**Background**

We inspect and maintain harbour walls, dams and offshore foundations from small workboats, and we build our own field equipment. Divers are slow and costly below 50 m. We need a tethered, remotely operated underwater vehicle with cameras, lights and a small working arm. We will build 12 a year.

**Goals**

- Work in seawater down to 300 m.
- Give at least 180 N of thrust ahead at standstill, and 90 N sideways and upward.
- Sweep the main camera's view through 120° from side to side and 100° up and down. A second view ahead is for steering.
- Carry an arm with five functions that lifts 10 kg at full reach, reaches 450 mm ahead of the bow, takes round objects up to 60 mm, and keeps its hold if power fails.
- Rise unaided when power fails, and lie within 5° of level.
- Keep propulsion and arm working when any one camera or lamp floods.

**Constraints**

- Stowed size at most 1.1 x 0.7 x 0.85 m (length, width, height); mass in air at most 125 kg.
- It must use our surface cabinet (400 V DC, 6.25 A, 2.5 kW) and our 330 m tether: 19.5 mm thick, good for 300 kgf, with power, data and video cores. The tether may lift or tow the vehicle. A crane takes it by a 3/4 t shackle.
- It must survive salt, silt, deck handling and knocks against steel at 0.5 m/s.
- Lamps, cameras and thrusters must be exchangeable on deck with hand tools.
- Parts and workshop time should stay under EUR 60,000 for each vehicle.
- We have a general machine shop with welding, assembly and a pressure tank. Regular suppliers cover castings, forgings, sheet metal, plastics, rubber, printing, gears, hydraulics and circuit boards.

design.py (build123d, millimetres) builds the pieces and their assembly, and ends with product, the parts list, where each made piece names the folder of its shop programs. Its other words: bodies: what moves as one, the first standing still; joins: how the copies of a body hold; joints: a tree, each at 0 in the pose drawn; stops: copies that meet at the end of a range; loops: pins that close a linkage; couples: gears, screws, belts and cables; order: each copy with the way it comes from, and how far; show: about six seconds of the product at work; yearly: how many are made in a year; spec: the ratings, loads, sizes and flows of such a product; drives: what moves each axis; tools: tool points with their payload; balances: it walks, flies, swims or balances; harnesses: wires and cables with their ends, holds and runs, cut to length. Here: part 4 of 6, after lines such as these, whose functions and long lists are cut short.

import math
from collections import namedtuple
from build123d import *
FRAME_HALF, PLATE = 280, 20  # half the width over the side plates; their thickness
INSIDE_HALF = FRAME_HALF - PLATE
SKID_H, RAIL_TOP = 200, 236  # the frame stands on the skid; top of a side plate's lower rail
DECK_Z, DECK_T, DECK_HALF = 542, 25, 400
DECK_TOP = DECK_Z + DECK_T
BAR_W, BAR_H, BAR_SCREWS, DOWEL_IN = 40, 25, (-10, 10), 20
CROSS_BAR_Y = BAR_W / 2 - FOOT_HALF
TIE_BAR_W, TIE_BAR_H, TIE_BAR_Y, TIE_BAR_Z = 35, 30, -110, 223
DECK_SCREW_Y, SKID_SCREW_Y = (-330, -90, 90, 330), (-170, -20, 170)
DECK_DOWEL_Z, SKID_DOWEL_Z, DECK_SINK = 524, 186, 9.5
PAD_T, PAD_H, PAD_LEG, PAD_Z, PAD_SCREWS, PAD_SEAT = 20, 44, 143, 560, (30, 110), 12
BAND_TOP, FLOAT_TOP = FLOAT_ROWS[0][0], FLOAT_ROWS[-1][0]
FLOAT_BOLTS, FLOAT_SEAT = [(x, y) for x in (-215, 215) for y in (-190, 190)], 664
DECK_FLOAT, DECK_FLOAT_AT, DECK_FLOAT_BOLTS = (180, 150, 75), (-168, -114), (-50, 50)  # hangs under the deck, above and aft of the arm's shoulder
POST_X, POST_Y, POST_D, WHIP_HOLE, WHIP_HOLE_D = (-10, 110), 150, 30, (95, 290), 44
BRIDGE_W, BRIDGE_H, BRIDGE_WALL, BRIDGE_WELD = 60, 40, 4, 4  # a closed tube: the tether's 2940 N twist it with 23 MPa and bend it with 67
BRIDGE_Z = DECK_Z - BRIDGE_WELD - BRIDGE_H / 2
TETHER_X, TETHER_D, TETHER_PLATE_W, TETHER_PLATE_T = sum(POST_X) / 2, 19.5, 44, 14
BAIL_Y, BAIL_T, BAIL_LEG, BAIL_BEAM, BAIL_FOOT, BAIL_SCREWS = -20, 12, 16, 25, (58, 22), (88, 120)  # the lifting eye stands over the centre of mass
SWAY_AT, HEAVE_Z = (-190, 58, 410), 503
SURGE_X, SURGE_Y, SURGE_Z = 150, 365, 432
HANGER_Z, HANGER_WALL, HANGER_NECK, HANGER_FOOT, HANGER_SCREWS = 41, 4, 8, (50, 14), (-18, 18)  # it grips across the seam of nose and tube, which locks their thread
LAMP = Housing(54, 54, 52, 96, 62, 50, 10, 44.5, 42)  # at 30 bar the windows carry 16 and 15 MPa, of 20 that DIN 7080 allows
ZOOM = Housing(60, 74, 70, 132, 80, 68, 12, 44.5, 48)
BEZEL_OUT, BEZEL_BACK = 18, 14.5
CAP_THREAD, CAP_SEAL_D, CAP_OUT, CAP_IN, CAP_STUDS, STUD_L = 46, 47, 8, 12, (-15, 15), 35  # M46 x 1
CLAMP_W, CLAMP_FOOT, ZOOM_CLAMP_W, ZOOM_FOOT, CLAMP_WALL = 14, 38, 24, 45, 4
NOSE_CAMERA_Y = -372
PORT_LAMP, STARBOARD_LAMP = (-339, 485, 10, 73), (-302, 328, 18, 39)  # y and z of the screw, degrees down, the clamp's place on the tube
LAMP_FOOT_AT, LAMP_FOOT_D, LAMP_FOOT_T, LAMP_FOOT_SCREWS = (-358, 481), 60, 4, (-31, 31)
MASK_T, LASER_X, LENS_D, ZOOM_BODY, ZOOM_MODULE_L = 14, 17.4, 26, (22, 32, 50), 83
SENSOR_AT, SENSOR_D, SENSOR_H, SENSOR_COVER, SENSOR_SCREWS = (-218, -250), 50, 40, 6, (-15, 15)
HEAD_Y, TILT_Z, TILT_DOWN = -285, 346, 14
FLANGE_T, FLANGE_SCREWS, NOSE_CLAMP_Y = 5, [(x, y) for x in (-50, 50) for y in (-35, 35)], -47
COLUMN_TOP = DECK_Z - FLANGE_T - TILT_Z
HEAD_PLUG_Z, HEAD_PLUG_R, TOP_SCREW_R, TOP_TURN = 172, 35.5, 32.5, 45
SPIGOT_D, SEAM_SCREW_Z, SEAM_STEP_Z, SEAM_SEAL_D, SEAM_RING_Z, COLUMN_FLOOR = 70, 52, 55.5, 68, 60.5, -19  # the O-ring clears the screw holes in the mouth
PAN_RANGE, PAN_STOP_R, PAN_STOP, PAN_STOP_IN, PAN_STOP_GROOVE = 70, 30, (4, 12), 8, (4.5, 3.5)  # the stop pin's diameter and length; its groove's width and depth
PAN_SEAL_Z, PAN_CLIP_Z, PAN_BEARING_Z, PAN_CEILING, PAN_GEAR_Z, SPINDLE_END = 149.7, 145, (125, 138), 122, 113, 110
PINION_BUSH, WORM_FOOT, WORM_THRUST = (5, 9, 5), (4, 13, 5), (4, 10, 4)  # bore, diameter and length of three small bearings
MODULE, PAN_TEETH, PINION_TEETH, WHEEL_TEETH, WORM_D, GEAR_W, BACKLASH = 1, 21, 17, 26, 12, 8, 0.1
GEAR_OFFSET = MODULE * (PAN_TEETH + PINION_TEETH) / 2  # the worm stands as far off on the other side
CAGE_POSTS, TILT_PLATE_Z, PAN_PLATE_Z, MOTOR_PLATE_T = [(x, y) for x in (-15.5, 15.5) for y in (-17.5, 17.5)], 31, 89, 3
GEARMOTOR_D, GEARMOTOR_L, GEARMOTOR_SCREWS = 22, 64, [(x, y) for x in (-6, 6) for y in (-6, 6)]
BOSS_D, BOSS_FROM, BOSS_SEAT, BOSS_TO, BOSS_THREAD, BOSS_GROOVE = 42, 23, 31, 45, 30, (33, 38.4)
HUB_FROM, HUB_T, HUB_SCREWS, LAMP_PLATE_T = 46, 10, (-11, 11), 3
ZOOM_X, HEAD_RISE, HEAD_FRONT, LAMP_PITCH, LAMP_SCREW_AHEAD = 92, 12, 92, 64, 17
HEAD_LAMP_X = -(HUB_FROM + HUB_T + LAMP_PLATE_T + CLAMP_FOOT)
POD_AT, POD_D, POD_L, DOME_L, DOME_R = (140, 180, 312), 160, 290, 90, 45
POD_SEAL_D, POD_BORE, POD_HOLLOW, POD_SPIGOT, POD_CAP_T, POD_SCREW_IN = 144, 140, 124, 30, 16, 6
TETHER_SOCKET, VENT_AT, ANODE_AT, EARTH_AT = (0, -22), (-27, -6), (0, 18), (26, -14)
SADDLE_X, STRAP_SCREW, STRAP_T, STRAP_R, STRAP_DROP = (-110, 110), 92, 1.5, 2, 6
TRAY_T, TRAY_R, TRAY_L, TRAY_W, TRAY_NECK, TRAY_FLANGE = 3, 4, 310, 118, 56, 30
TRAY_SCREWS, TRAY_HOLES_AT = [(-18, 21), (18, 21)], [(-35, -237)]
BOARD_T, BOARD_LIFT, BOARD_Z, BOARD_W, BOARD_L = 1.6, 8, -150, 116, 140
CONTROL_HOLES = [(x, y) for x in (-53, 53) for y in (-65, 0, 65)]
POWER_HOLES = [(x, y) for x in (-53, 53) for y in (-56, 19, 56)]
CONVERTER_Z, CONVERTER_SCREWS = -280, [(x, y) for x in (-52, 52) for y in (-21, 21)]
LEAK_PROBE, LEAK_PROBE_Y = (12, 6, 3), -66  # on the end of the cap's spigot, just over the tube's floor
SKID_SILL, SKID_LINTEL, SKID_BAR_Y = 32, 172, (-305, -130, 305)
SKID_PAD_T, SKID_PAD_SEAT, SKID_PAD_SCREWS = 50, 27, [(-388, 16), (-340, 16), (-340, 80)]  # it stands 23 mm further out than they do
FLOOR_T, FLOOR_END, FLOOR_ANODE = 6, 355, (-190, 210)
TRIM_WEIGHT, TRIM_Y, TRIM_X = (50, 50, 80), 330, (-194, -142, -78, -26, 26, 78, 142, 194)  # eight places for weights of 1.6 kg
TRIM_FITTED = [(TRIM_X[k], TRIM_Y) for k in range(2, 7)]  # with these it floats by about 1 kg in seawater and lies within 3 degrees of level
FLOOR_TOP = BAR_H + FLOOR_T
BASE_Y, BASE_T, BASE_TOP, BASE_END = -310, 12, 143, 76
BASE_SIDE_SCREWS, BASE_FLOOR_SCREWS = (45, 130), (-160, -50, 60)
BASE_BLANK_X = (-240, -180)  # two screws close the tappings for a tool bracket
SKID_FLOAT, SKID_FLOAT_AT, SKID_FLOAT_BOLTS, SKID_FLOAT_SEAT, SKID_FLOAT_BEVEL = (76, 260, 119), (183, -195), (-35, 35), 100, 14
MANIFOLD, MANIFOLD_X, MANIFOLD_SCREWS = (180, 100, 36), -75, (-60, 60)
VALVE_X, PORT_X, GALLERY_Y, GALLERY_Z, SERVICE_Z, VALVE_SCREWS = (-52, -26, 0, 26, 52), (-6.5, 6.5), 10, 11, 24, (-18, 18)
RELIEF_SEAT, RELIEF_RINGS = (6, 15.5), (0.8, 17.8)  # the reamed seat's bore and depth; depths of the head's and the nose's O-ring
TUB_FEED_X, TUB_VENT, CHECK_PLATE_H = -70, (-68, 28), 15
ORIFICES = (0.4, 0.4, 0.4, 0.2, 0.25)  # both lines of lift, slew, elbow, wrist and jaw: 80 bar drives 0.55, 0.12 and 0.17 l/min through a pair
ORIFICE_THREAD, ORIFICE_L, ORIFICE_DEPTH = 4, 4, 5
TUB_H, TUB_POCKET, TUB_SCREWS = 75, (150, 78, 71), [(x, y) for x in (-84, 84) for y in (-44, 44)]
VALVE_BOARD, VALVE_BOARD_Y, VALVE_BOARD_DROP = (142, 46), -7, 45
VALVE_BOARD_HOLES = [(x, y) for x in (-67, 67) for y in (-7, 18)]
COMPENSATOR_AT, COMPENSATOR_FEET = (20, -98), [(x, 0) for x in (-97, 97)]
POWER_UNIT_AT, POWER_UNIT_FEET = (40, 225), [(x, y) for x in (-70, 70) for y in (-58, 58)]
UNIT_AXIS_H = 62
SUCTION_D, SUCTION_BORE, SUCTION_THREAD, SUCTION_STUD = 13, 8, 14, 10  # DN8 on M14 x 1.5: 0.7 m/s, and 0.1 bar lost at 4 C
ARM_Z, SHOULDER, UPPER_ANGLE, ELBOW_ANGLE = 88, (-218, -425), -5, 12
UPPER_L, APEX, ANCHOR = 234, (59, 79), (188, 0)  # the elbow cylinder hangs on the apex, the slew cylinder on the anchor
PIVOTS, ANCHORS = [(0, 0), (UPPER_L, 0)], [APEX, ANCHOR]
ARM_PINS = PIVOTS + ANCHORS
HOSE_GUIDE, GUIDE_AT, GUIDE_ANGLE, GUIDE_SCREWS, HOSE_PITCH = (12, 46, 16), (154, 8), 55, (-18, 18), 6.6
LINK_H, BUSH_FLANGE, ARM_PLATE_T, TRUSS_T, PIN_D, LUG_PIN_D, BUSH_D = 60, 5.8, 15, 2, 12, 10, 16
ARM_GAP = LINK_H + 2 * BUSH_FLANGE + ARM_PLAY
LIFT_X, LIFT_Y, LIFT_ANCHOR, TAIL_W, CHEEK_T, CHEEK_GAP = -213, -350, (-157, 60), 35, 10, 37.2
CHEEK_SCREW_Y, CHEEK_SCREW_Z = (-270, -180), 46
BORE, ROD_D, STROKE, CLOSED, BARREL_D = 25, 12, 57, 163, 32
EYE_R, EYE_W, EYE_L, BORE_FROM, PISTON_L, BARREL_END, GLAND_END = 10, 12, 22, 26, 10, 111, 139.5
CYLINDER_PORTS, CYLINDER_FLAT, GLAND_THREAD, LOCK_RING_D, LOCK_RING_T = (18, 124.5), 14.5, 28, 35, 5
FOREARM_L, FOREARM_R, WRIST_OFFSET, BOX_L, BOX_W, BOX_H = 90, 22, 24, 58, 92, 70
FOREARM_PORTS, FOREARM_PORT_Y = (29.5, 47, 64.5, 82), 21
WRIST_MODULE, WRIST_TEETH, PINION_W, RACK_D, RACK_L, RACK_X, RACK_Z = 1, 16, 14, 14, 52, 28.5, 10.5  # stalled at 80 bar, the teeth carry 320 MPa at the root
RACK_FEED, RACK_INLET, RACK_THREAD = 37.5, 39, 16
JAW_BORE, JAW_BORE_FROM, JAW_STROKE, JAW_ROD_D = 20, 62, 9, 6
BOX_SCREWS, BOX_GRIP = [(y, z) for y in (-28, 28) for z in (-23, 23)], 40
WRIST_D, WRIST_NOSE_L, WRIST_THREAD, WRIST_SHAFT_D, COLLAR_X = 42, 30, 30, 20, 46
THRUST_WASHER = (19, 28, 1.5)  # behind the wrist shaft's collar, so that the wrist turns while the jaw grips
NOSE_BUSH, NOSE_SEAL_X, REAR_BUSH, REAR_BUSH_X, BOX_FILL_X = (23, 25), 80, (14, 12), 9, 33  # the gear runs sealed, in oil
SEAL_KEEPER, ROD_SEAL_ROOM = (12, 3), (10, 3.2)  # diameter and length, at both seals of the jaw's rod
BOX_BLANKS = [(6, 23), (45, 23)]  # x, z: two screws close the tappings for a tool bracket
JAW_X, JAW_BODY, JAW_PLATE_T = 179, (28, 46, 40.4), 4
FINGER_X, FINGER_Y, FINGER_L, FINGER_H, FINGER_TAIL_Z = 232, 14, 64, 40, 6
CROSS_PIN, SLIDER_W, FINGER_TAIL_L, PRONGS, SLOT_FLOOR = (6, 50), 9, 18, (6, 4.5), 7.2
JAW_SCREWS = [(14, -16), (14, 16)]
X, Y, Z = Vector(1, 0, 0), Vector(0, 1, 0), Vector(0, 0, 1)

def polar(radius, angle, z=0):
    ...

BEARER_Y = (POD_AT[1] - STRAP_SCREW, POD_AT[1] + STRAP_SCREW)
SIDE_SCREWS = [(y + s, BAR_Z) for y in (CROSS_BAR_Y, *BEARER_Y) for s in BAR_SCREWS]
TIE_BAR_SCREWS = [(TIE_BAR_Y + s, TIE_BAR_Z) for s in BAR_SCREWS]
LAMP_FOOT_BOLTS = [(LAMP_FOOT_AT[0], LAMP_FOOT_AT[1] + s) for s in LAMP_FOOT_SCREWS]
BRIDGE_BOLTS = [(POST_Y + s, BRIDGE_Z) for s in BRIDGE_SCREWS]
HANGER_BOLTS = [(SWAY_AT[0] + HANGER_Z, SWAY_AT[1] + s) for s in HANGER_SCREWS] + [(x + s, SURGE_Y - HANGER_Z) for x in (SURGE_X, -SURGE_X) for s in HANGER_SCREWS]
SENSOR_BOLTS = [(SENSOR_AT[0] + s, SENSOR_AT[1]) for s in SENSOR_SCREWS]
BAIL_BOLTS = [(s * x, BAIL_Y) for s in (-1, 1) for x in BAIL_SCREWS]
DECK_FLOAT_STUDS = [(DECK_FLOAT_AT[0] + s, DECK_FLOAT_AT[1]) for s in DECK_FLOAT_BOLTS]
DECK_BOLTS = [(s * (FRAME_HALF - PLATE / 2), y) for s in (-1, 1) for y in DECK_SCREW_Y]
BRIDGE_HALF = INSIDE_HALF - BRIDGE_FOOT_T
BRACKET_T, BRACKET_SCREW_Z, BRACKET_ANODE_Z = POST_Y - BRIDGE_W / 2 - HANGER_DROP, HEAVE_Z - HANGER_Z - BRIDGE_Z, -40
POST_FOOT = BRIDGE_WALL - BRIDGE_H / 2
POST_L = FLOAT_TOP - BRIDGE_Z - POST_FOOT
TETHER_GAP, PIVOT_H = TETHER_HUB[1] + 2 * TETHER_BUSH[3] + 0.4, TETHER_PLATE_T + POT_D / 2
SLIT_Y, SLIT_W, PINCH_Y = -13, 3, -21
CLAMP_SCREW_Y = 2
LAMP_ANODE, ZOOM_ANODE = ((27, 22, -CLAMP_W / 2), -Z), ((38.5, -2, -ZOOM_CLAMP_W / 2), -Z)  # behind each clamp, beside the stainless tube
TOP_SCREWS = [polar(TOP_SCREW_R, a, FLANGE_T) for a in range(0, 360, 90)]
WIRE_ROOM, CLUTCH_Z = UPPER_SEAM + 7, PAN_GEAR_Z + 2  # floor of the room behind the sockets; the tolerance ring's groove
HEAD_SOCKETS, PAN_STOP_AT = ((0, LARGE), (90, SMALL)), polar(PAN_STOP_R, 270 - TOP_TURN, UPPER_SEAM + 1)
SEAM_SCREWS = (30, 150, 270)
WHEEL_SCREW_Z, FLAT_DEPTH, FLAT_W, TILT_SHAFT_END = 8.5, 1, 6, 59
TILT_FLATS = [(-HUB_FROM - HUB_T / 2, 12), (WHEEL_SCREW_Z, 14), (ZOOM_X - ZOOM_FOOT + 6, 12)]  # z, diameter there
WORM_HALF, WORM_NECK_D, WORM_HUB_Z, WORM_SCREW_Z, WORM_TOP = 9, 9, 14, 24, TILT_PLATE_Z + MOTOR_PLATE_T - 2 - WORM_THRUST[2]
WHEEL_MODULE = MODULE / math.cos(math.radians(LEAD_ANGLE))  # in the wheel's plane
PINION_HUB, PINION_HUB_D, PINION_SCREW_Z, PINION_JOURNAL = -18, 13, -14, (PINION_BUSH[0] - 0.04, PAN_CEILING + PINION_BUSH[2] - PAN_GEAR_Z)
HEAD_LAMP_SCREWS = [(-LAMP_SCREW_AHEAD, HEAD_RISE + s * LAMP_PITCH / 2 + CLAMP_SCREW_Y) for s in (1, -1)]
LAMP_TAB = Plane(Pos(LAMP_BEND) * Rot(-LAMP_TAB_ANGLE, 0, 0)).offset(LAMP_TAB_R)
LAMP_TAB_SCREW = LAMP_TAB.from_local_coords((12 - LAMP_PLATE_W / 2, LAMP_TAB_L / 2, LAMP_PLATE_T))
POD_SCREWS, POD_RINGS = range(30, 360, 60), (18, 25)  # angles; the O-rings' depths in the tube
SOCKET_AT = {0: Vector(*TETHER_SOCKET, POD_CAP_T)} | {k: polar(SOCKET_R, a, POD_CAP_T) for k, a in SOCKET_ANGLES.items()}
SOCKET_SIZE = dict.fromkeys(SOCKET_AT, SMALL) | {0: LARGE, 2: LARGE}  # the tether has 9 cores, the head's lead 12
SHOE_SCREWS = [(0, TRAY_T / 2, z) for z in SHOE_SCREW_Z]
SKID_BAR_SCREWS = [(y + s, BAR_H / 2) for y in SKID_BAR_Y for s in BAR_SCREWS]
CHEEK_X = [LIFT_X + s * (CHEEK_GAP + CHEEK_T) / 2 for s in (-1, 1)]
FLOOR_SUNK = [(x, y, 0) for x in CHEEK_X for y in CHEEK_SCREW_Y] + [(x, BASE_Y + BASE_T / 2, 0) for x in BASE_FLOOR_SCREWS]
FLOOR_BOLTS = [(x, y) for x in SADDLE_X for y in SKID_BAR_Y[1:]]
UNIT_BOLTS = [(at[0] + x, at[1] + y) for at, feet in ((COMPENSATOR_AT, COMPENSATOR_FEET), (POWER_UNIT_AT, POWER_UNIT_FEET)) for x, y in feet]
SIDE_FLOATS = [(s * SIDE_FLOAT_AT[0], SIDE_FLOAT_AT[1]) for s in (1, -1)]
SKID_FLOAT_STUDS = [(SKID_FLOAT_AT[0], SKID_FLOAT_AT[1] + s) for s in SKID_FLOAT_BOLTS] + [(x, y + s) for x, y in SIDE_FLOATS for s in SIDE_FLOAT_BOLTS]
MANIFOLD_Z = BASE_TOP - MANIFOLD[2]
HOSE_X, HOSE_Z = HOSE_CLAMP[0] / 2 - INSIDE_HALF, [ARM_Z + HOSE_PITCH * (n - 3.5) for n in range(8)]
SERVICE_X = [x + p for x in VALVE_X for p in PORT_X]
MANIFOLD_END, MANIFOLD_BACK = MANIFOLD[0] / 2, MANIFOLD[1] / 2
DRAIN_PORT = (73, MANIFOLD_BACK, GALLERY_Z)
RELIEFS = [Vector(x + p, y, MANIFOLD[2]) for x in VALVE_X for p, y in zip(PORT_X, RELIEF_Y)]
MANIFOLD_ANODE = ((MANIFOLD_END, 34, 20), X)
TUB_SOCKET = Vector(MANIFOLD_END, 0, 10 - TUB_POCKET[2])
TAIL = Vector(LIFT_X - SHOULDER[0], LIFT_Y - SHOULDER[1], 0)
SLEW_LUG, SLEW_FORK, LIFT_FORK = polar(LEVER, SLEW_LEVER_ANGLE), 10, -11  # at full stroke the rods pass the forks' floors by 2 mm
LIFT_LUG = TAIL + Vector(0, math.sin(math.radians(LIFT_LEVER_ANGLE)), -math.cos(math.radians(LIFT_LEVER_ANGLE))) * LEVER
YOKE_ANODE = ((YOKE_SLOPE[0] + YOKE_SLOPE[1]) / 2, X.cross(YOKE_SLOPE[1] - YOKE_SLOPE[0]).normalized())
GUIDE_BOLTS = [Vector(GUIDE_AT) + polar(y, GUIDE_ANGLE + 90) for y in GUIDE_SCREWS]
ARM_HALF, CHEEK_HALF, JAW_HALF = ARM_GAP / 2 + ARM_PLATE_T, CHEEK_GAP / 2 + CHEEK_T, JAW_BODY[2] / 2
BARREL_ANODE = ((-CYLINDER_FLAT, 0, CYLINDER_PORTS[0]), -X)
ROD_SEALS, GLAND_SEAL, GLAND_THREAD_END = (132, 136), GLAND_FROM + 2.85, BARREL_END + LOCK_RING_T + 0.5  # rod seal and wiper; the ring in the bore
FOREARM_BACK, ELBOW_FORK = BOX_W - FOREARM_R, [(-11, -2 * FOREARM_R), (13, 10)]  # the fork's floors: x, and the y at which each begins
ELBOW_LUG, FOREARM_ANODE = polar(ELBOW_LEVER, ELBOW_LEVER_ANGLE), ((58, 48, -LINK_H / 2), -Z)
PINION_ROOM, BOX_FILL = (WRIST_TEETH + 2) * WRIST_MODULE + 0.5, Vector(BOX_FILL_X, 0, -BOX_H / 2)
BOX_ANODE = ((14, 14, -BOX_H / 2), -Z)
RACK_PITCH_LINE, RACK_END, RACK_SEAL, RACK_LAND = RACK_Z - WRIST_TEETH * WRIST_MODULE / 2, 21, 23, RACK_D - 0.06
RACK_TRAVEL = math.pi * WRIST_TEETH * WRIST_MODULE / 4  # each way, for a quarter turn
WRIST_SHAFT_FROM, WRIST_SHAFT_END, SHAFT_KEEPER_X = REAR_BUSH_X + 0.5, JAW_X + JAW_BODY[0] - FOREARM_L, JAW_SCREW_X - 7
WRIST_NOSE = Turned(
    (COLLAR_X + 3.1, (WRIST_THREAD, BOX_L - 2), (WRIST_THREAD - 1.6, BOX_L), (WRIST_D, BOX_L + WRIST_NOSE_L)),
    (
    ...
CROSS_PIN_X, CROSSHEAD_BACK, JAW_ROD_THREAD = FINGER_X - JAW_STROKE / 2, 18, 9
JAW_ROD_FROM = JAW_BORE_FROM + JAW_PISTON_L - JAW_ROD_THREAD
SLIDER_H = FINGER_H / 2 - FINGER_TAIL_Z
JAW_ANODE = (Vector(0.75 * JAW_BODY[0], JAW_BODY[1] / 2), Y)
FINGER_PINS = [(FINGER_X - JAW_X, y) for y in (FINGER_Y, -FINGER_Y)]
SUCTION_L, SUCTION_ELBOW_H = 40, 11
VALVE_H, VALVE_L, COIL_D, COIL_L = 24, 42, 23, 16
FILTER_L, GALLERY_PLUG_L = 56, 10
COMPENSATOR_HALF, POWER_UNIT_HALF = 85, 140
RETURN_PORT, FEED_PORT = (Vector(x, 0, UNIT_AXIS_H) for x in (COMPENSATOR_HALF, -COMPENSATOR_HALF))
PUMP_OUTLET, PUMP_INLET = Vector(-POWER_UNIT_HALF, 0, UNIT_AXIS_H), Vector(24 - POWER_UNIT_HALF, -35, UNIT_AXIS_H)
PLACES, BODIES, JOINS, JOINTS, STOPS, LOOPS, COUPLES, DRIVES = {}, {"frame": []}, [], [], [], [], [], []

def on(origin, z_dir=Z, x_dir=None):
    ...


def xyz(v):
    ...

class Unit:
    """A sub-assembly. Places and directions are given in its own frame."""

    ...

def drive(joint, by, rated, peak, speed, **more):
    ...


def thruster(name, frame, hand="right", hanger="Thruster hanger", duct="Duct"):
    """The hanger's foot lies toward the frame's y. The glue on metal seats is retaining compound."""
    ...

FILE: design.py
def housing(name, frame, inside, grip, body="frame"):
    """A lamp or camera. The frame lies in the middle of its clamp, with x toward the clamp's foot."""
    zoom = inside == "Zoom module"
    kind, size, foot, (anode_at, anode_out) = ("Zoom", ZOOM, ZOOM_FOOT, ZOOM_ANODE) if zoom else ("Lamp", LAMP, CLAMP_FOOT, LAMP_ANODE)
    unit = Unit(name, frame * Pos(0, 0, -grip), body)
    unit.put("End cap")
    unit.o_ring("44x1.5", 2.8)
    unit.outlet = unit.socket((0, 0, -CAP_OUT), -Z)
    unit.put_all(f"Standoff {STUD_L}", [(x, 0, CAP_IN) for x in CAP_STUDS], Z)
    unit.load = unit.put(inside, Pos(0, 0, CAP_IN + STUD_L))
    unit.screws("Screw M3x6", [(x, 0, CAP_IN + STUD_L + 2) for x in CAP_STUDS], Z)
    if inside == "Lamp holder":
        unit.put("Halogen bulb", Pos(0, 0, CAP_IN + STUD_L + 10), join=(unit.load, "press"))  # the holder's spring contacts grip its pins
    if zoom:
        seat = CAP_IN + STUD_L + ZOOM_MODULE_L - MASK_T
        mask = unit.put("Laser mask", Pos(0, 0, seat), join=(unit.load, "glue"))
        unit.lasers = {unit.put("Scaling laser", Pos(x, 0, seat), join=(mask, "glue")): Vector(x, 0, seat) for x in (-LASER_X, LASER_X)}
    tube = unit.put(f"{kind} tube", travel=size.length + 5)
    unit.clamp = unit.put(f"{kind} clamp", Pos(0, 0, grip), -Z, grip + 45, join=(tube, "clamp"))
    unit.screws("Screw M4x14", [(foot - 5, PINCH_Y, grip)], -Y)
    unit.anode(Vector(anode_at) + Z * grip, anode_out, "Rod anode")
    unit.o_ring(f"{size.glass_d - 4}x2", size.length - 0.8)
    unit.put(f"{kind} window", Pos(0, 0, size.length))
    unit.put(f"{kind} bezel", Pos(0, 0, size.length))
    return unit


def gearmotor(unit, name, place, plate_side, turning, turn=0):
    """A gearmotor screwed to its plate; the place is the plate's face that the motor stands on."""
    unit.put("Motor plate", place)
    at = place * Pos(0, GEAR_OFFSET, 0)
    case, shaft = unit.copy(f"{name} motor", at), unit.copy(f"{name} motor shaft", at * Rot(0, 0, 90 + turn), turning)
    unit.step([case, shaft], -plate_side, 20)
    unit.screws("Screw M2x6", [(at * Pos(*p, MOTOR_PLATE_T)).position for p in GEARMOTOR_SCREWS], plate_side)
    return case, shaft


def pan_and_tilt():
    head = Unit("head", Pos(0, HEAD_Y, TILT_Z), "column")
    tilted = Rot(TILT_DOWN, 0, 0)
    body = head.put("Tilt body")
    head.o_ring("64x2", SEAM_RING_Z)
    foot = head.bearing(624, Pos(0, GEAR_OFFSET, COLUMN_FLOOR - WORM_FOOT[2]), Z, 90, body, "worm")
    head.put_all(f"Standoff {TILT_PLATE_Z - COLUMN_FLOOR}", [(*p, COLUMN_FLOOR) for p in CAGE_POSTS], Z, 90)

    lower = head.sub("tilt drive")
    head.tilt_motor, tilt_shaft = gearmotor(lower, "Tilt", on((0, 0, TILT_PLATE_Z + MOTOR_PLATE_T), -Z, -X), -Z, "worm", TILT_DOWN * WHEEL_TEETH)
    lower.step([lower.copy(f"Thrust race {part}", Pos(0, GEAR_OFFSET, WORM_TOP), turning) for part, turning in (("fixed", None), ("turning", "worm"))], -Z, 15)
    flat = polar(1, 90 - TILT_DOWN * WHEEL_TEETH)
    worm_unit = lower.sub("worm", on((0, GEAR_OFFSET, 0), Z, flat), "worm")
    worm = worm_unit.put("Worm")
    lower.fit(worm_unit, -Z, 15)
    lower.put("Set screw M3x4", on(Vector(0, GEAR_OFFSET, WORM_SCREW_Z) + flat * 5.5, flat), flat, 8, "worm")
    head.fit(lower, Z, 90)
    JOINS.append([foot, worm, "glue"])  # retaining compound

    axle = head.sub("axle", tilted * on((0, 0, 0), X, Y), "cradle")
    shaft = axle.put("Tilt shaft")
    wheel = axle.put("Worm wheel", travel=70)
    axle.screws("Set screw M4x4", [(0, FLAT_DEPTH - 11, WHEEL_SCREW_Z)], -Y)
    head.fit(axle, X, 100, lead=round(math.pi * WHEEL_TEETH * WHEEL_MODULE * WORM_D / MODULE), at=xyz(head.point((0, 0, 0))))
    for side, out in (("port", X), ("starboard", -X)):
        boss = head.sub(f"{side} boss", on((0, 0, 0), out, Z))
        part = boss.put("Tilt boss")
        JOINS.append([boss.bearing(6801, Pos(0, 0, BOSS_FROM), -Z, 10, part, "cradle"), shaft, "glue"])  # retaining compound
        boss.put("Lip seal 12", Pos(0, 0, BOSS_TO - 7.3), join=(part, "press"))
        head.put_all("O-ring 33x2", [out * (BOSS_SEAT - 0.8)], out, 35)
        head.fit(boss, out, 40)

    head.posts = head.put_all(f"Standoff {PAN_PLATE_Z - TILT_PLATE_Z - MOTOR_PLATE_T}", [(*p, TILT_PLATE_Z + MOTOR_PLATE_T) for p in CAGE_POSTS], Z, 75)
    upper = head.sub("pan drive")
    head.pan_motor, pan_shaft = gearmotor(upper, "Pan", on((0, 0, PAN_PLATE_Z), Z, -X), Z, "pinion")
    pinion = upper.put("Pan pinion", on((0, -GEAR_OFFSET, PAN_GEAR_Z), Z, -Y), body="pinion", join=(pan_shaft, "glue"))  # retaining compound, besides the set screw on the flat
    upper.put("Set screw M3x4", on((0, -GEAR_OFFSET - PINION_HUB_D / 2, PAN_GEAR_Z + PINION_SCREW_Z), -Y), -Y, 8, "pinion")
    head.fit(upper, Z, 80)
    head.screws("Screw M3x8", [(*p, PAN_PLATE_Z + MOTOR_PLATE_T) for p in CAGE_POSTS], Z)

    neck = head.sub("neck")
    shell = neck.put("Pan body")
    inner = [neck.bearing(6803, Pos(0, 0, PAN_BEARING_Z[0]), Z, 35, shell, "frame")]
    neck.put("Bearing spacer", Pos(0, 0, PAN_BEARING_Z[0] + 5), body="frame")
    inner.append(neck.bearing(6903, Pos(0, 0, PAN_BEARING_Z[1]), Z, 20, shell, "frame"))  # it takes the sea's 940 N on the spindle
    neck.put("Bore circlip", Pos(0, 0, PAN_CLIP_Z), join=(shell, "snap"))
    neck.put("Pinion bush", Pos(0, -GEAR_OFFSET, PAN_CEILING), -Z, 85, join=(shell, "press"))
    neck.put("Backing ring", Pos(0, 0, PAN_SEAL_Z))
    neck.put("Lip seal 20", Pos(0, 0, PAN_SEAL_Z), join=(shell, "press"))
    crown = neck.sub("top", Rot(0, 0, TOP_TURN), "frame")
    head.top = crown.put("Head top")
    head.outlet, head.sensor_outlet = (crown.socket(polar(HEAD_PLUG_R, a, HEAD_PLUG_Z), polar(1, a), size) for a, size in HEAD_SOCKETS)
    stop = crown.put("Dowel {}x{}".format(*PAN_STOP), on(PAN_STOP_AT + Z * PAN_STOP_IN, -Z), -Z, 60, join=(head.top, "press"))
    neck.fit(crown, Z, 50)
    JOINS.extend([ring, head.top, "press"] for ring in inner)
    clutch = neck.put("Tolerance ring", Pos(0, 0, CLUTCH_Z), -Z, 85, "frame", (head.top, "press"))
    gear = neck.put("Pan gear", on((0, 0, PAN_GEAR_Z), Z, -Y), -Z, 85, "frame", (clutch, "press"))
    neck.put("Shaft circlip", on((0, 0, PAN_GEAR_Z - 1), Z, -Y), -Z, 70, "frame", (head.top, "snap"))
    head.fit(neck, Z, 80)
    head.radial_screws("Set screw M4x4", SPIGOT_D / 2 + 3, SEAM_SCREW_Z, SEAM_SCREWS)

    head.body = "frame"
    head.o_ring("52x2", COLUMN_TOP - 0.8)
    head.flange = head.put("Head flange", Pos(0, 0, COLUMN_TOP))
    head.screws("Sunk screw M4x12", [p + Z * COLUMN_TOP for p in TOP_SCREWS], Z)
    grip = LAMP.length + BEZEL_OUT + NOSE_CAMERA_Y - HEAD_Y - NOSE_CLAMP_Y
    head.camera = housing("navigation camera", head.frame * on((0, NOSE_CLAMP_Y, COLUMN_TOP + FLANGE_T + CLAMP_FOOT), -Y, -Z), "Navigation module", grip)
    head.fit(head.camera, Z, 20)
    head.screws("Button screw M6x12", [(CLAMP_SCREW_Y, NOSE_CLAMP_Y, COLUMN_TOP)], -Z)

    head.body = "cradle"
    lights = head.sub("lights", tilted)
    lights.put("Lamp hub", on((-HUB_FROM, 0, 0), -X, -Y))
    bracket = lights.sub("plate", on((HEAD_LAMP_X + CLAMP_FOOT, 0, 0), X, Y))
    bracket.put("Lamp plate")
    bracket.screws("Button screw M6x10", [LAMP_TAB_SCREW], LAMP_TAB.z_dir, "Washer M6")
    lights.fit(bracket, -X, 40)
    lights.screws("Screw M4x12", [(HEAD_LAMP_X + CLAMP_FOOT, y, 0) for y in HUB_SCREWS], -X)
    head.lamps = []
    for name, (y, z) in zip(("lower", "upper"), HEAD_LAMP_SCREWS[::-1]):
        grip = LAMP.length + BEZEL_OUT - HEAD_FRONT + LAMP_SCREW_AHEAD
        head.lamps.append(housing(f"{name} head lamp", lights.frame * on((HEAD_LAMP_X, y, z - CLAMP_SCREW_Y), -Y, X), "Lamp holder", grip, "cradle"))
        lights.fit(head.lamps[-1], -X, 70)
        lights.screws("Button screw M6x12", [(-HUB_FROM - HUB_T, y, z)], X)
    head.fit(lights, -X, 20)
    head.zoom = housing("zoom camera", lights.frame * on((ZOOM_X, 0, HEAD_RISE), -Y, -X), "Zoom module", ZOOM.length + BEZEL_OUT - HEAD_FRONT, "cradle")
    head.fit(head.zoom, X, 20)
    for (x, d), length in zip(TILT_FLATS[::2], (10, 8)):
        head.screws(f"Set screw M5x{length}", [(tilted * Pos(x, 0, FLAT_DEPTH - d / 2 - length)).position], (tilted * Pos(-Z)).position)

    head.joint("pan", "hinge", "frame", "column", (0, 0, PAN_BEARING_Z[1]), Z, [-PAN_RANGE, PAN_RANGE])
    STOPS.extend({"joint": "pan", "at": end, "between": [shell, stop]} for end in (-PAN_RANGE, PAN_RANGE))
    head.joint("tilt", "hinge", "column", "cradle", (0, 0, 0), -X, [TILT_DOWN - 60, TILT_DOWN + 60])
    head.joint("pan pinion", "hinge", "column", "pinion", (0, -GEAR_OFFSET, PAN_PLATE_Z), Z)
    head.joint("tilt worm", "hinge", "column", "worm", (0, GEAR_OFFSET, TILT_PLATE_Z), Z)
    COUPLES.append({"follows": "pan pinion", "drive": "pan", "ratio": PAN_TEETH / PINION_TEETH, "between": [pinion, gear]})
    COUPLES.append({"follows": "tilt worm", "drive": "tilt", "ratio": WHEEL_TEETH, "between": [worm, wheel]})
    drive("pan", [head.pan_motor, pan_shaft], 2.9, 4, 22)  # 2.5 N m x 21/17 x 0.95
    drive("tilt", [head.tilt_motor, tilt_shaft], 3.1, 4.5, 21)  # 0.3 N m x 26 x 0.4
    return head


def electronics_pod():
    pod = Unit("pod", on(POD_AT, X, Y))
    pod.cap = pod.put("Pod cap")
    pod.outlets = {k: pod.socket(p, Z, SOCKET_SIZE[k]) for k, p in SOCKET_AT.items()}
    pod.put_all("Vacuum plug", [(*VENT_AT, POD_CAP_T)], Z)
    pod.anode((*ANODE_AT, POD_CAP_T), Z)
    pod.earth = pod.earth_screw((*EARTH_AT, 0), -Z)
    pod.probe = pod.put("Leak probe", Pos(0, LEAK_PROBE_Y, -POD_SPIGOT), -Z, join=(pod.cap, "glue"))
    rack = pod.sub("rack")
    pod.tray = rack.put("Board tray")
    for x, z in TRAY_HOLES_AT:
        rack.put("Grommet", on((x, 0, z), Y), Y, 10, join=(pod.tray, "snap"))
    for board, up, screws in (("Control board", 1, CONTROL_HOLES), ("Power board", -1, POWER_HOLES)):
        feet = [Vector(x, up * TRAY_T / 2, BOARD_Z - y) for x, y in screws]
        rack.put_all(f"Standoff {BOARD_LIFT}", feet, Y * up)
        rack.put(board, on((0, up * (TRAY_T / 2 + BOARD_LIFT), BOARD_Z), Y * up, X * up), Y * up)
        rack.screws("Screw M3x6", [p + Y * up * (BOARD_LIFT + BOARD_T) for p in feet], Y * up)
    rack.put("Heat shoe", way=-Y, travel=70)
    rack.screws("Sunk screw M4x12", SHOE_SCREWS, Y)
    pod.converter = rack.put("Converter", on((0, TRAY_T / 2, CONVERTER_Z), Y, X), Y)
    rack.screws("Screw M3x6", [(x, TRAY_T / 2 + 3, CONVERTER_Z - y) for x, y in CONVERTER_SCREWS], Y)
    pod.fit(rack, -Z, 40)
    pod.tray_screws = pod.screws("Screw M5x12", [(*p, -TRAY_T) for p in TRAY_SCREWS], -Z)
    pod.lead_in(Z * -45, Y * 90)
    dome = pod.sub("dome", on((0, 0, -POD_L), -Z, X))
    dome.put("Pod dome")
    for end in (pod, dome):
        for depth in POD_RINGS:
            end.o_ring("139x3", -depth, -Z, 16)
    pod.put("Pod tube", way=-Z, travel=TRAY_L + 5)
    pod.fit(dome, -Z, 60)
    for z in (-POD_SCREW_IN, POD_SCREW_IN - POD_L):
        pod.radial_screws("Button screw M4x12", POD_D / 2, z, POD_SCREWS)
    return pod


def valve_pack():
    pack = Unit("valve pack", Pos(MANIFOLD_X, BASE_Y + BASE_T + MANIFOLD_BACK, MANIFOLD_Z))
    pack.put("Manifold")
    posts = [Vector(x, VALVE_BOARD_Y - y, 0) for x, y in VALVE_BOARD_HOLES]
    pack.put_all(f"Standoff {VALVE_BOARD_DROP}", posts, -Z, x_dir=Y)
    for x, bore in zip(VALVE_X, ORIFICES):
        pack.put_all(f"Orifice {bore:g}", [(x + p, 0, ORIFICE_DEPTH - ORIFICE_L) for p in PORT_X], -Z, 10)
    pack.step([pack.copy("Holding valve", Pos(x, 0, 0)) for x in VALVE_X], -Z, 50)
    pack.valves = [pack.put("Valve", Pos(x, 0, -CHECK_PLATE_H), -Z) for x in VALVE_X]
    pack.screws("Screw M3x45", [(x, y, -CHECK_PLATE_H - VALVE_H) for x in VALVE_X for y in VALVE_SCREWS], -Z)
    pack.put("Valve board", on((0, VALVE_BOARD_Y, -VALVE_BOARD_DROP), -Z, X), -Z)
    pack.board_screws = pack.screws("Screw M3x6", [p - Z * (VALVE_BOARD_DROP + BOARD_T) for p in posts], -Z)
    tub = pack.sub("tub")
    tub.put("Valve tub")
    tub.put("Tub seal", Pos(0, 0, -0.8))
    pack.outlet = tub.socket(TUB_SOCKET, X)
    pack.fit(tub, -Z, 50)
    pack.screws("Screw M5x45", [(*p, MANIFOLD[2]) for p in TUB_SCREWS], Z)
    for k, at in enumerate(RELIEFS, 1):
        relief = pack.sub(f"relief {k}", Pos(at))
        relief.put("Port relief")
        for size, depth in zip(("8.1x1.6", "4.5x1"), RELIEF_RINGS):
            relief.o_ring(size, -depth, -Z)
        pack.fit(relief, Z, 25)
    pack.put_all("Case relief", [(*TUB_VENT, MANIFOLD[2])], Z)  # the tub is bled here
    pack.put_all("Fill coupling", [(MANIFOLD_END, GALLERY_Y, GALLERY_Z)], X, x_dir=Z)  # a hand pump charges the compensator here, through the return gallery
    pack.put_all("Gallery plug", [(MANIFOLD_END, -GALLERY_Y, GALLERY_Z)], X)
    pack.anode(*MANIFOLD_ANODE)
    pack.put_all("Gallery plug", [(-MANIFOLD_END, GALLERY_Y, GALLERY_Z)], -X)
    pack.put_all("Pressure filter", [(-MANIFOLD_END, -GALLERY_Y, GALLERY_Z)], -X)
    pack.inlet = pack.fitting((-MANIFOLD_END - FILTER_L, -GALLERY_Y, GALLERY_Z), -X, (Y * 2 + Z).normalized(), "Main elbow")
    pack.drain = pack.fitting(DRAIN_PORT, Y, X, "Main elbow")
    pack.ports = [pack.fitting((x, MANIFOLD_BACK, SERVICE_Z), Y) for x in SERVICE_X]
    return pack


def cylinder(name, anchor, pivot, lug, port_side, base, lever, toward):
    """Hangs on the base body at the anchor and turns the lever body's lug about the pivot. toward: where its two elbows point, in its own frame."""
    along = (lug - anchor).normalized()
    out, barrel, rod = (lug - anchor).length - CLOSED, f"{name} barrel", f"{name} rod"
    unit = Unit(f"{name} cylinder", on(anchor, along, port_side.cross(along)), barrel)
    unit.barrel = unit.put("Cylinder barrel")
    unit.put("Anchor bush", on(Y * EYE_W / 2, Y), Y, 15, join=(unit.barrel, "press"))
    unit.anode(*BARREL_ANODE, "Small anode")
    piston = unit.sub("piston", Pos(0, 0, out), rod)
    unit.rod = piston.put("Piston rod")
    piston.o_ring("21.5x2", BORE_FROM + PISTON_L / 2, -Z)
    unit.fit(piston, Z, 100)
    head = unit.sub("head", Rot(0, 0, 0 if toward[0] else 90))
    gland = head.put("Cylinder gland")
    head.put("Gland nut", Pos(0, 0, BARREL_END), -Z, 25)
    head.o_ring("21.5x2", GLAND_SEAL, -Z)
    for z in ROD_SEALS:
        head.o_ring("11.5x2", z, Z, 10)
    unit.fit(head, Z, 130)
    unit.put("Rod eye", Pos(0, 0, CLOSED + out), Z, 15, rod, (unit.rod, "glue"))  # the thread carries the load; the glue is thread lock
    side = Y if toward[0] else -X
    unit.ports = [unit.fitting((0, CYLINDER_FLAT, CYLINDER_PORTS[0]), Y, toward[0])] if toward[0] else []
    unit.ports.append(unit.fitting(side * CYLINDER_FLAT + Z * CYLINDER_PORTS[1], side, toward[1]))
    unit.joint(barrel, "hinge", base, barrel, (0, 0, 0), Y)
    unit.joint(rod, "slide", barrel, rod, (0, 0, GLAND_END), Z, [round(-out, 3), round(STROKE - out, 3)])
    LOOPS.append({"between": [rod, lever], "at": xyz(lug), "axis": xyz(port_side)})
    a, b = (anchor - pivot).length, (lug - pivot).length
    drawn, shut, full = (math.degrees(math.acos((a**2 + b**2 - (CLOSED + s) ** 2) / (2 * a * b))) for s in (out, 0, STROKE))
    unit.range = [round(shut - drawn, 2), round(full - drawn, 2)]
    STOPS.extend({"joint": name, "at": at, "between": [unit.rod, end]} for at, end in zip(unit.range, (unit.barrel, gland)))
    return unit


def bushes(unit, link):
    for out in (Z, -Z):
        unit.put("Flanged bush", on(out * LINK_H / 2, out), out, 20, join=(link, "press"))


def forearm_and_jaw(frame):
    unit = Unit("forearm", frame, "forearm")
    unit.link = link = unit.put("Forearm")
    bushes(unit, link)
    unit.anode(*FOREARM_ANODE)
    # a ball spreads each plug's barbed sleeve into its drilling
    unit.put("Expander plug", on((FOREARM_PORTS[0], FOREARM_BACK, RACK_Z), -Y), Y, 10, join=(link, "press"))
    unit.put("Expander plug", on((FOREARM_PORTS[1], -FOREARM_R, RACK_Z), Y), -Y, 10, join=(link, "press"))
    unit.ports = [unit.fitting((x, FOREARM_PORT_Y, LINK_H / 2), Z, Y) for x in FOREARM_PORTS]

    def axis(x):
        return on((x, WRIST_OFFSET, 0), X, Z)

    ram = unit.sub("ram", axis(JAW_BORE_FROM), "jaw rod")
    piston = ram.put("Jaw piston")
    ram.o_ring("16.5x2", 6, -Z)
    rod = ram.put("Jaw rod", Pos(0, 0, JAW_ROD_FROM - JAW_BORE_FROM), join=(piston, "glue"))  # the glue is thread lock, at both ends, as the wrist turns the rod
    unit.fit(ram, X, 35)
    unit.put("O-ring 22x2", axis(FOREARM_L - 0.8), X, 140)

    gearbox = unit.sub("box", Pos(FOREARM_L, WRIST_OFFSET, 0))
    box = gearbox.put("Wrist box")
    gearbox.anode(*BOX_ANODE, "Small anode")
    gearbox.put_all("O-ring 7x1.5", [(0.6, y, RACK_Z) for y in (-RACK_FEED, RACK_FEED)], -X, 5)
    gearbox.put_all("O-ring 5.6x2.4", [(SEAL_KEEPER[1] + ROD_SEAL_ROOM[1] / 2, 0, 0)], -X, 10)
    keeper = gearbox.put("Seal keeper", on((0, 0, 0), X), -X, 10, join=(box, "glue"))  # retaining compound
    gearbox.put("Plain bush", on((REAR_BUSH_X + REAR_BUSH[1], 0, 0), X), X, 55, join=(box, "press"))
    gearbox.screws("Button screw M4x6", [(x, -BOX_W / 2, z) for x, z in BOX_BLANKS], -Y)
    rack = gearbox.put("Rack piston", on((RACK_X, 0, RACK_Z), Y, -Z), Y, 80, "rack")
    for side, out in (("after", Y), ("forward", -Y)):
        slider = gearbox.sub(f"{side} head", on((RACK_X, 0, RACK_Z), out), "rack")
        crown = slider.put("Piston head")
        slider.o_ring("11.5x1.5", RACK_SEAL)
        gearbox.fit(slider, out, 35)
        JOINS.append([crown, rack, "press"])
        mouth = on(Vector(RACK_X, 0, RACK_Z) + out * BOX_W / 2, out)
        gearbox.put("O-ring 17x1.5", mouth * Pos(0, 0, -0.6), out, 12)
        plug = gearbox.put("Rack plug", mouth, out, 12)
        STOPS.append({"joint": "wrist", "at": -90 * out.Y, "between": [crown, plug]})
    unit.fit(gearbox, X, 140)
    unit.screws("Screw M5x50", [(FOREARM_L + BOX_GRIP, WRIST_OFFSET + y, z) for y, z in BOX_SCREWS], X)
    unit.put("Thrust washer", axis(FOREARM_L + COLLAR_X - THRUST_WASHER[2]), X, 90)
    spindle = unit.sub("spindle", axis(FOREARM_L), "hand")
    shaft = spindle.put("Wrist shaft")
    spindle.o_ring("5.6x2.4", SHAFT_KEEPER_X - ROD_SEAL_ROOM[1] / 2, Z, 35)
    spindle.put("Seal keeper", Pos(0, 0, SHAFT_KEEPER_X), join=(shaft, "glue"))
    unit.fit(spindle, X, 125)
    nose = unit.sub("nose", axis(FOREARM_L))
    sleeve = nose.put("Wrist nose")
    nose.o_ring("19.5x2", NOSE_SEAL_X, Z, 12)
    nose.put("Wrist bush", on(Z * WRIST_NOSE.outside[0], -Z), -Z, 30, join=(sleeve, "press"))
    unit.put("O-ring 33x2", axis(FOREARM_L + BOX_L - 0.8), X, 90)
    unit.fit(nose, X, 90)
    unit.put_all("Case relief", [BOX_FILL + Vector(FOREARM_L, WRIST_OFFSET)], -Z, 10)  # the gear's room is filled here

    jaw = Vector(JAW_X, WRIST_OFFSET, 0)
    unit.body = "hand"
    unit.put("Jaw body", Pos(jaw), X, 50)
    for out in (Y, -Y):
        unit.screws("Screw M5x16", [jaw + X * JAW_BODY[0] / 4 + out * (JAW_BODY[1] / 2 - 3)], out)
    unit.anode(jaw + JAW_ANODE[0], JAW_ANODE[1], "Small anode")
    crosshead = unit.put("Crosshead", axis(CROSS_PIN_X), X, 15, "jaw rod", (rod, "glue"))
    unit.put("Cross pin", Pos(CROSS_PIN_X, WRIST_OFFSET, -CROSS_PIN[1] / 2), Z, 45, "jaw rod", (crosshead, "press"))
    for side, (x, y), up in zip(("after", "forward"), FINGER_PINS, (Z, -Z)):
        pin, name = jaw + Vector(x, y), f"{side} finger"
        slot = Vector(CROSS_PIN_X, WRIST_OFFSET, 0) - pin
        block, along, middle = f"{side} block", slot.normalized(), pin + slot + up * (FINGER_TAIL_Z + SLIDER_H / 2)
        unit.put("Sliding block", on(pin + slot + up * FINGER_TAIL_Z, up, along), up, 25, block)
        unit.finger = unit.put("Finger", on(pin, up, X), -along, 30, name)
        unit.put("Finger pin", Pos(pin), Z, 45)
        unit.joint(name, "hinge", "hand", name, pin, up)
        unit.joint(block, "slide", name, block, middle, along, [round(FINGER_Y - slot.length, 3), 0])
        LOOPS.append({"between": [block, "jaw rod"], "at": xyz(unit.point(middle)), "axis": xyz(Z)})
    for out in (Z, -Z):
        unit.plate = unit.put("Jaw plate", on(jaw + out * JAW_HALF, out, X), out)
        unit.screws("Screw M5x12", [jaw + Vector(p) + out * (JAW_HALF + JAW_PLATE_T) for p in JAW_SCREWS + FINGER_PINS], out)
    unit.body = "forearm"

    unit.joint("wrist", "hinge", "forearm", "hand", (FOREARM_L + BOX_L + 10, WRIST_OFFSET, 0), X, [-90, 90], after={"elbow": 20})
    unit.joint("rack", "slide", "forearm", "rack", (FOREARM_L + RACK_X, WRIST_OFFSET, RACK_Z), Y, [-RACK_TRAVEL, RACK_TRAVEL])
    unit.joint("jaw", "slide", "hand", "jaw rod", (JAW_X, WRIST_OFFSET, 0), X, [0, JAW_STROKE], after={"elbow": 20})
    COUPLES.append({"follows": "rack", "drive": "wrist", "ratio": -RACK_TRAVEL / 90, "between": [rack, shaft]})  # it is the rack that drives
    STOPS.extend([{"joint": "jaw", "at": 0, "between": [piston, link]}, {"joint": "jaw", "at": JAW_STROKE, "between": [piston, keeper]}])
    drive("wrist", [box, rack], 8, 9.8, 90)  # 80 bar on 14 mm at a radius of 8; a full grip takes 2 N m of it at the thrust washer; the orifices set the speed
    drive("jaw", [link, piston], 2000, 2280, 10)  # 80 bar on the ring of 20 and 6 mm
    return unit


def manipulator():
    arm = Unit("arm", Pos(*SHOULDER, ARM_Z) * Rot(0, 0, UPPER_ANGLE), "upper arm")
    arm.put("Arm plate", Pos(0, 0, -ARM_HALF))
    arm.put_all("Arm pin", PIVOTS, Z, 20)
    arm.put_all("Anchor pin", ANCHORS, Z, 20)
    arm.put("Arm truss", Pos(0, 0, -ARM_HALF - TRUSS_T), -Z)
    arm.screws("Screw M6x10", [(*p, -ARM_HALF - TRUSS_T) for p in ARM_PINS if p != APEX], -Z, "Pin washer")
    arm.put_all("Pin washer", [(*APEX, -ARM_HALF - TRUSS_T)], -Z)
    arm.anode((*APEX, -ARM_HALF - TRUSS_T - 1.6), -Z)  # the trusses bond the other pins to it
    arm.step([arm.copy("Long sleeve", on(p, -Z)) for p in ANCHORS], Z, 95)

    shoulder = Unit("shoulder", Pos(*SHOULDER, ARM_Z), "yoke")
    arm.yoke = shoulder.put("Yoke")
    bushes(shoulder, arm.yoke)
    shoulder.anode(*YOKE_ANODE, "Small anode")
    for out in (X, -X):
        shoulder.put("Lift bush", on(TAIL + out * TAIL_W / 2, out), out, 20, join=(arm.yoke, "press"))
    arm.slew = cylinder("slew", arm.point(ANCHOR), arm.frame.position, shoulder.point(SLEW_LUG), -Z, "upper arm", "yoke", SLEW_ELBOWS)
    shoulder.fit(arm.slew, X, 30)
    shoulder.put(f"Dowel {LUG_PIN_D}x{LINK_H}", Pos(SLEW_LUG - Z * LINK_H / 2), Z, 65, join=(arm.yoke, "press"))
    arm.fit(shoulder, Z, 110)

    arm.forearm = forearm_and_jaw(arm.frame * Pos(UPPER_L, 0, 0) * Rot(0, 0, ELBOW_ANGLE))
    arm.elbow = cylinder("elbow", arm.point(APEX), arm.forearm.frame.position, arm.forearm.point(ELBOW_LUG), -Z, "upper arm", "forearm", ELBOW_ELBOWS)
    arm.forearm.fit(arm.elbow, -X, 35)
    arm.forearm.put(f"Dowel {LUG_PIN_D}x{LINK_H}", Pos(ELBOW_LUG - Z * LINK_H / 2), Z, 65, join=(arm.forearm.link, "press"))
    arm.fit(arm.forearm, Z, 110)
    arm.put_all("Long sleeve", ANCHORS, Z, 50)
    lid = arm.sub("upper plate", Pos(0, 0, ARM_GAP / 2))
    lid.put("Arm plate")
    lid.put("Hose guide", Pos(GUIDE_AT) * Rot(0, 0, GUIDE_ANGLE), -Z)
    lid.screws("Button screw M4x25", [p - Z * HOSE_GUIDE[2] for p in GUIDE_BOLTS], -Z)
    arm.guide = lid.sub("guide", Pos(GUIDE_AT) * Rot(0, 0, GUIDE_ANGLE))
    arm.fit(lid, Z, 40)
    arm.put("Arm truss", Pos(0, 0, ARM_HALF))
    arm.screws("Screw M6x10", [(*p, ARM_HALF + TRUSS_T) for p in ARM_PINS], Z, "Pin washer")

    arm.lug = shoulder.point(LIFT_LUG)
    arm.lift = cylinder("lift", Vector(LIFT_X, *LIFT_ANCHOR), shoulder.point(TAIL), arm.lug, X, "frame", "yoke", (None, -Z))
    # the folded arm lies close before the skid, so the pilot swings it out before he works the other joints through
    shoulder.joint("lift", "hinge", "frame", "yoke", TAIL, -X, arm.lift.range, after={"slew": 90})
    arm.joint("slew", "hinge", "yoke", "upper arm", (0, 0, 0), -Z, arm.slew.range)
    arm.joint("elbow", "hinge", "upper arm", "forearm", (UPPER_L, 0, 0), -Z, arm.elbow.range, after={"slew": 20})
    # 80 bar gives 3.9 kN out and 3.0 kN in, on a lever that works at 23 to 40 mm; each cylinder is listed on the hinge that it turns
    drive("lift", [arm.lift.barrel, arm.lift.rod], 95, 155, 30)
    drive("slew", [arm.slew.barrel, arm.slew.rod], 70, 120, 30)
    drive("elbow", [arm.elbow.barrel, arm.elbow.rod], 70, 120, 30)
    return arm


SLEW_ELBOWS = ((Z * 2 - X).normalized(), (Z - X * 3).normalized())
ELBOW_ELBOWS = (X, X)


def bars(unit, rows, z):
    """Bars between the sides, each with its four barrel nuts."""
    for piece, y in rows:
        bar = unit.sub(f"bar at {y:g}")
        bar.put(piece, Pos(0, y, z))
        bar.put_all("Barrel nut", [(s * (INSIDE_HALF - DOWEL_IN), y + b, z + BAR_H / 2) for s in (-1, 1) for b in BAR_SCREWS], Z, x_dir=X)
        unit.fit(bar, X, 20)


def side_screws(unit, piece, points):
    for out in (-X, X):
        unit.screws(piece, [out * FRAME_HALF + Vector(0, *p) for p in points], out, "Washer M6")


def side_nuts(unit, ys, z):
    for out in (-X, X):
        unit.put_all("Barrel nut", [out * (FRAME_HALF - PLATE / 2) + Vector(0, y, z) for y in ys], out, x_dir=Z)


# ---- The skid
rov = Unit("vehicle")
rov.put("Skid side starboard", on((-FRAME_HALF, 0, 0), X, Y))
bars(rov, zip(("Cross bar", "Bearer bar", "Bearer bar"), SKID_BAR_Y), 0)
rov.put("Skid side port", on((INSIDE_HALF, 0, 0), X, Y), X)
side_screws(rov, "Button screw M6x45", SKID_BAR_SCREWS)
side_nuts(rov, SKID_SCREW_Y, SKID_DOWEL_Z)
bed = rov.sub("bed")
bed.put("Skid floor", Pos(0, 0, BAR_H))
bed.put("Base plate", on((0, BASE_Y + BASE_T, 0), -Y, X))
bed.step([bed.copy("Arm cheek", on((x, 0, 0), X, Y)) for x in CHEEK_X], Y, 80)
bed.screws("Sunk screw M5x16", [(x, y, BAR_H) for x, y, _ in FLOOR_SUNK], -Z)
bed.screws("Screw M5x20", [(x, BASE_Y, CHEEK_SCREW_Z) for x in CHEEK_X], -Y)
bed.screws("Screw M5x10", [(x, BASE_Y + BASE_T / 2, BASE_TOP) for x in BASE_BLANK_X], Z)
arm = manipulator()
arm.lift.put("Anchor tube", on((0, 0, 0), Y), Y, 30, "frame")
for out in (Y, -Y):
    arm.lift.put("Short sleeve", on((0, 0, 0), out), out, 15, "frame")
bed.fit(arm.lift, Y, 230)
bed.fit(arm, -Y, 60)
bed.put(f"Dowel {LUG_PIN_D}x{TAIL_W}", on(arm.lug + X * TAIL_W / 2, -X), -X, 45, "yoke", (arm.yoke, "press"))

LIFT_PINS = [Vector(LIFT_X, *p) for p in ((LIFT_Y, ARM_Z), LIFT_ANCHOR)]
bed.put_all("Lift pin", LIFT_PINS, -X, 65)
bed.screws("Button screw M6x10", [p - X * CHEEK_HALF for p in LIFT_PINS], -X, "Pin washer")
for piece, seat, clear in (("Pin washer", 0, 2), ("Button screw M6x10", 1.6, 10.5)):  # these come down behind the folded arm
    bed.put_all(piece, [p + X * (CHEEK_HALF + seat) for p in LIFT_PINS], X)
    bed.lead_in(X * clear, Y * 22, Z * 120)
bed.body = "lift barrel"
arm.lift.ports.insert(0, bed.fitting(arm.lift.point((0, CYLINDER_FLAT, CYLINDER_PORTS[0])), X))
bed.body = "frame"
pack = valve_pack()
bed.fit(pack, Z, 120)
bed.screws("Button screw M6x25", [(MANIFOLD_X + x, BASE_Y, MANIFOLD_Z + GALLERY_Z) for x in MANIFOLD_SCREWS], -Y, "Washer M6")
bed.put("Skid float", Pos(*SKID_FLOAT_AT, FLOOR_TOP), Z, 180)
bed.step([bed.copy(piece, Pos(*p, FLOOR_TOP)) for piece, p in zip(("Side float", "Long side float"), SIDE_FLOATS)], Z, 180)
bed.anode((*FLOOR_ANODE, FLOOR_TOP), Z)
bed.screws("Screw M8x120", [(*p, FLOOR_TOP + SKID_FLOAT_SEAT) for p in SKID_FLOAT_STUDS], Z, "Wide washer")
bed.put_all("Lock nut M8", [(*p, BAR_H) for p in SKID_FLOAT_STUDS], -Z, 15)
rov.fit(bed, Z, 200)
rov.screws("Button screw M6x25", [(*p, FLOOR_TOP) for p in FLOOR_BOLTS], Z)
rov.screws("Button screw M6x30", [(-FRAME_HALF, BASE_Y + BASE_T / 2, z) for z in BASE_SIDE_SCREWS], -X, "Washer M6")
rov.put("Hose clamp", on((HOSE_X, BASE_Y + BASE_T, ARM_Z), -Y, X), -Y, 40, join=("Base plate-1", "glue"))
compensator, rising = Vector(*COMPENSATOR_AT, FLOOR_TOP), (Y * 4 + Z).normalized()
rov.put("Compensator", Pos(compensator), Z, 180)
pump = Unit("power unit", Pos(*POWER_UNIT_AT, FLOOR_TOP))
pump.put("Power unit")
pump.delivery = pump.fitting(PUMP_OUTLET, -X, (Z * 2 - Y).normalized(), "Main elbow")
pump.inlet = pump.hose_end(pump.put("Suction fitting", on(PUMP_INLET, -Y), -Y, SUCTION_STUD + 2), PUMP_INLET - Y * SUCTION_L, -Y)
pump.outlet = pump.socket((POWER_UNIT_HALF, 0, UNIT_AXIS_H), X)
rov.fit(pump, Z, 180)
rov.screws("Button screw M6x12", [(*p, FLOOR_TOP + 6) for p in UNIT_BOLTS], Z)
oil_return = rov.fitting(compensator + RETURN_PORT, X, -Y, "Main elbow")
banjo = rov.put("Suction elbow", on(compensator + FEED_PORT, -X, rising), -X, SUCTION_STUD + 2)
oil_feed = rov.hose_end(banjo, compensator + FEED_PORT - X * SUCTION_ELBOW_H + rising * SUCTION_L, rising)
rov.put_all("Trim weight", [(*p, FLOOR_TOP) for p in TRIM_FITTED], Z, 60)
rov.screws("Screw M6x90", [(*p, FLOOR_TOP + TRIM_WEIGHT[2]) for p in TRIM_FITTED], Z, "Washer M6")

# ---- The frame and what it carries
cage = rov.sub("frame")
cage.put("Side plate", on((-FRAME_HALF, 0, 0), X, Y))
bars(cage, [("Cross bar", CROSS_BAR_Y)] + [("Bearer bar", y) for y in BEARER_Y], SKID_H)
cage.put("Tie bar", Pos(0, TIE_BAR_Y, TIE_BAR_Z), X)
cage.put("Side plate", on((INSIDE_HALF, 0, 0), X, Y), X)
side_screws(cage, "Button screw M6x45", SIDE_SCREWS)
side_screws(cage, "Button screw M6x35", TIE_BAR_SCREWS)
side_nuts(cage, DECK_SCREW_Y, DECK_DOWEL_Z)
rov.fit(cage, Z, 30)
rov.screws("Screw M6x55", [(s * (FRAME_HALF - PLATE / 2), y, RAIL_TOP) for s in (-1, 1) for y in SKID_SCREW_Y], Z, "Washer M6")

rov.put("Lamp foot", on((INSIDE_HALF - LAMP_FOOT_T, *LAMP_FOOT_AT), X, Y), -X)
rov.screws("Button screw M5x20", [(INSIDE_HALF - LAMP_FOOT_T, *p) for p in LAMP_FOOT_BOLTS], -X)
fixed_lamps = []
for name, (y, z, down, grip), out, foot, length in (("port lamp", PORT_LAMP, X, LAMP_FOOT_T, 35), ("starboard lamp", STARBOARD_LAMP, -X, 0, 30)):
    screw = Pos(out * (INSIDE_HALF - foot) + Vector(0, y, z)) * Rot(down, 0, 0) * on((0, 0, 0), -Y, out)
    fixed_lamps.append(housing(name, screw * Pos(-CLAMP_FOOT, -CLAMP_SCREW_Y, 0), "Lamp holder", grip))
    rov.fit(fixed_lamps[-1], -Y, 200)
    rov.screws(f"Button screw M6x{length}", [out * FRAME_HALF + Vector(0, y, z)], out, "Washer M6")

bridge = rov.sub("bridge", Pos(0, POST_Y, BRIDGE_Z))
beam = bridge.put("Lifting bridge")
for out in (-X, X):
    bridge.put("Bridge foot", on(out * BRIDGE_HALF, out, Y), out, join=(beam, "weld"))
bridge.put("Heave bracket", on(Y * -BRIDGE_W / 2, -Y, X), -Y, join=(beam, "weld"))
bridge.anode((0, -BRIDGE_W / 2, BRACKET_ANODE_Z), Y)
bridge.put_all("Lifting post", [(x, 0, POST_FOOT) for x in POST_X], Z, BRIDGE_H)
bridge.screws("Screw M12x25", [(x, 0, -BRIDGE_H / 2) for x in POST_X], -Z)
heave = thruster("heave", on((0, 0, HEAVE_Z), -Z, -X), duct="Heave duct")
bridge.fit(heave, -Y, 30)
bridge.screws("Screw M6x20", [(x, -BRIDGE_W / 2, BRACKET_SCREW_Z) for x in HANGER_SCREWS], Y)

top = rov.sub("deck")
top.put("Deck", Pos(0, 0, DECK_Z))
top.put("Lifting bail", on((0, BAIL_Y + BAIL_T / 2, DECK_TOP), -Y, X))
top.screws("Screw M8x40", [(*p, DECK_Z) for p in BAIL_BOLTS], -Z, "Wide washer")
top.put("Deck float", Pos(*DECK_FLOAT_AT, DECK_Z), -Z)
top.screws("Screw M8x100", [(*p, DECK_Z - DECK_FLOAT[2]) for p in DECK_FLOAT_STUDS], -Z, "Wide washer")
sway = thruster("sway", on(SWAY_AT, X, Y), hanger="Sway hanger", duct="Sway duct")
surge = [thruster(name, on((x, SURGE_Y, SURGE_Z), -Y, X), hand) for name, x, hand in (("port", SURGE_X, "left"), ("starboard", -SURGE_X, "right"))]
top.fit(bridge, -Z, POST_L + 5)
top.fit(sway, -Z, 20)
top.screws("Screw M6x30", [(*p, DECK_TOP - DECK_SINK) for p in HANGER_BOLTS[:2]], Z, "Washer M6")
top.put("Sensor", Pos(*SENSOR_AT, DECK_Z), -Z)
top.screws("Screw M6x25", [(*p, DECK_TOP - DECK_SINK) for p in SENSOR_BOLTS], Z, "Washer M6")
head = pan_and_tilt()
top.fit(head, -Y, 260)
top.screws("Button screw M6x25", [(x, HEAD_Y + y, DECK_Z - FLANGE_T) for x, y in FLANGE_SCREWS], -Z)
rov.fit(top, Z, 450)
rov.screws("Screw M6x40", [(*p, DECK_TOP - DECK_SINK) for p in DECK_BOLTS], Z, "Washer M6")
side_screws(rov, "Screw M6x35", BRIDGE_BOLTS)
pod, sledge = electronics_pod(), rov.sub("pod on its saddles")  # it goes in and out by the stern, with the frame whole
saddles = [on((x, *POD_AT[1:]), X, Y) for x in SADDLE_X]
sledge.fit(pod)
for piece, way in (("Pod saddle", -Z), ("Pod strap", Z)):
    sledge.step([sledge.copy(piece, place) for place in saddles], way, 100)
rov.fit(sledge)
rov.lead_in(Z * 2, Y * 330)
for x in SADDLE_X:
    for y, way_out in zip(BEARER_Y, (X * 400, Y * 250)):
        rov.screws("Screw M6x100", [(x, y, POD_AT[2] - STRAP_DROP + STRAP_T)], Z)
        rov.lead_in(Z * 102, way_out)
for unit in surge:
    rov.fit(unit, Y, 280)
rov.screws("Screw M6x30", [(*p, DECK_TOP - DECK_SINK) for p in HANGER_BOLTS[2:]], Z, "Washer M6")

for turn, (sx, sy) in zip((180, 270, 0, 90), ((-1, -1), (1, -1), (1, 1), (-1, 1))):
    corner = Pos(sx * FRAME_HALF, sy * DECK_HALF, PAD_Z) * Rot(0, 0, turn)
    rov.put("Corner pad", corner, Vector(sx, sy).normalized())
    rov.screws("Button screw M6x30", [(sx * (FRAME_HALF - p), sy * (DECK_HALF + PAD_SEAT), PAD_Z) for p in PAD_SCREWS], Y * sy, "Washer M6")
    rov.screws("Button screw M6x30", [(sx * (FRAME_HALF + PAD_SEAT), sy * (DECK_HALF - p), PAD_Z) for p in PAD_SCREWS], X * sx, "Washer M6")
rov.put("Skid pad", on((FRAME_HALF, 0, 0), X, Y), X, 60)
rov.screws("Button screw M6x45", [(FRAME_HALF + SKID_PAD_SEAT, *p) for p in SKID_PAD_SCREWS], X, "Washer M6")
buoy = rov.sub("float")
buoy.put("Float", Pos(0, 0, DECK_TOP))
for up in (1, -1):
    buoy.put("Bumper band", on((0, 0, (DECK_TOP + BAND_TOP) / 2), Z * up, X * up), -Z, 50, join=("Float-1", "glue"))
rov.fit(buoy, Z, 140)
rov.screws("Screw M8x120", [(*p, FLOAT_SEAT) for p in FLOAT_BOLTS], Z, "Wide washer")
fork = rov.sub("tether anchor", Pos(TETHER_X, POST_Y, FLOAT_TOP + PIVOT_H))
fork.plate = fork.put("Tether plate", Pos(0, 0, -PIVOT_H))
swivel = fork.sub("pot", body="termination")
swivel.pot = swivel.put("Termination")
swivel.put("Bend stiffener", on((0, 0, 0), -Y), -Y, 20, join=(swivel.pot, "glue"))
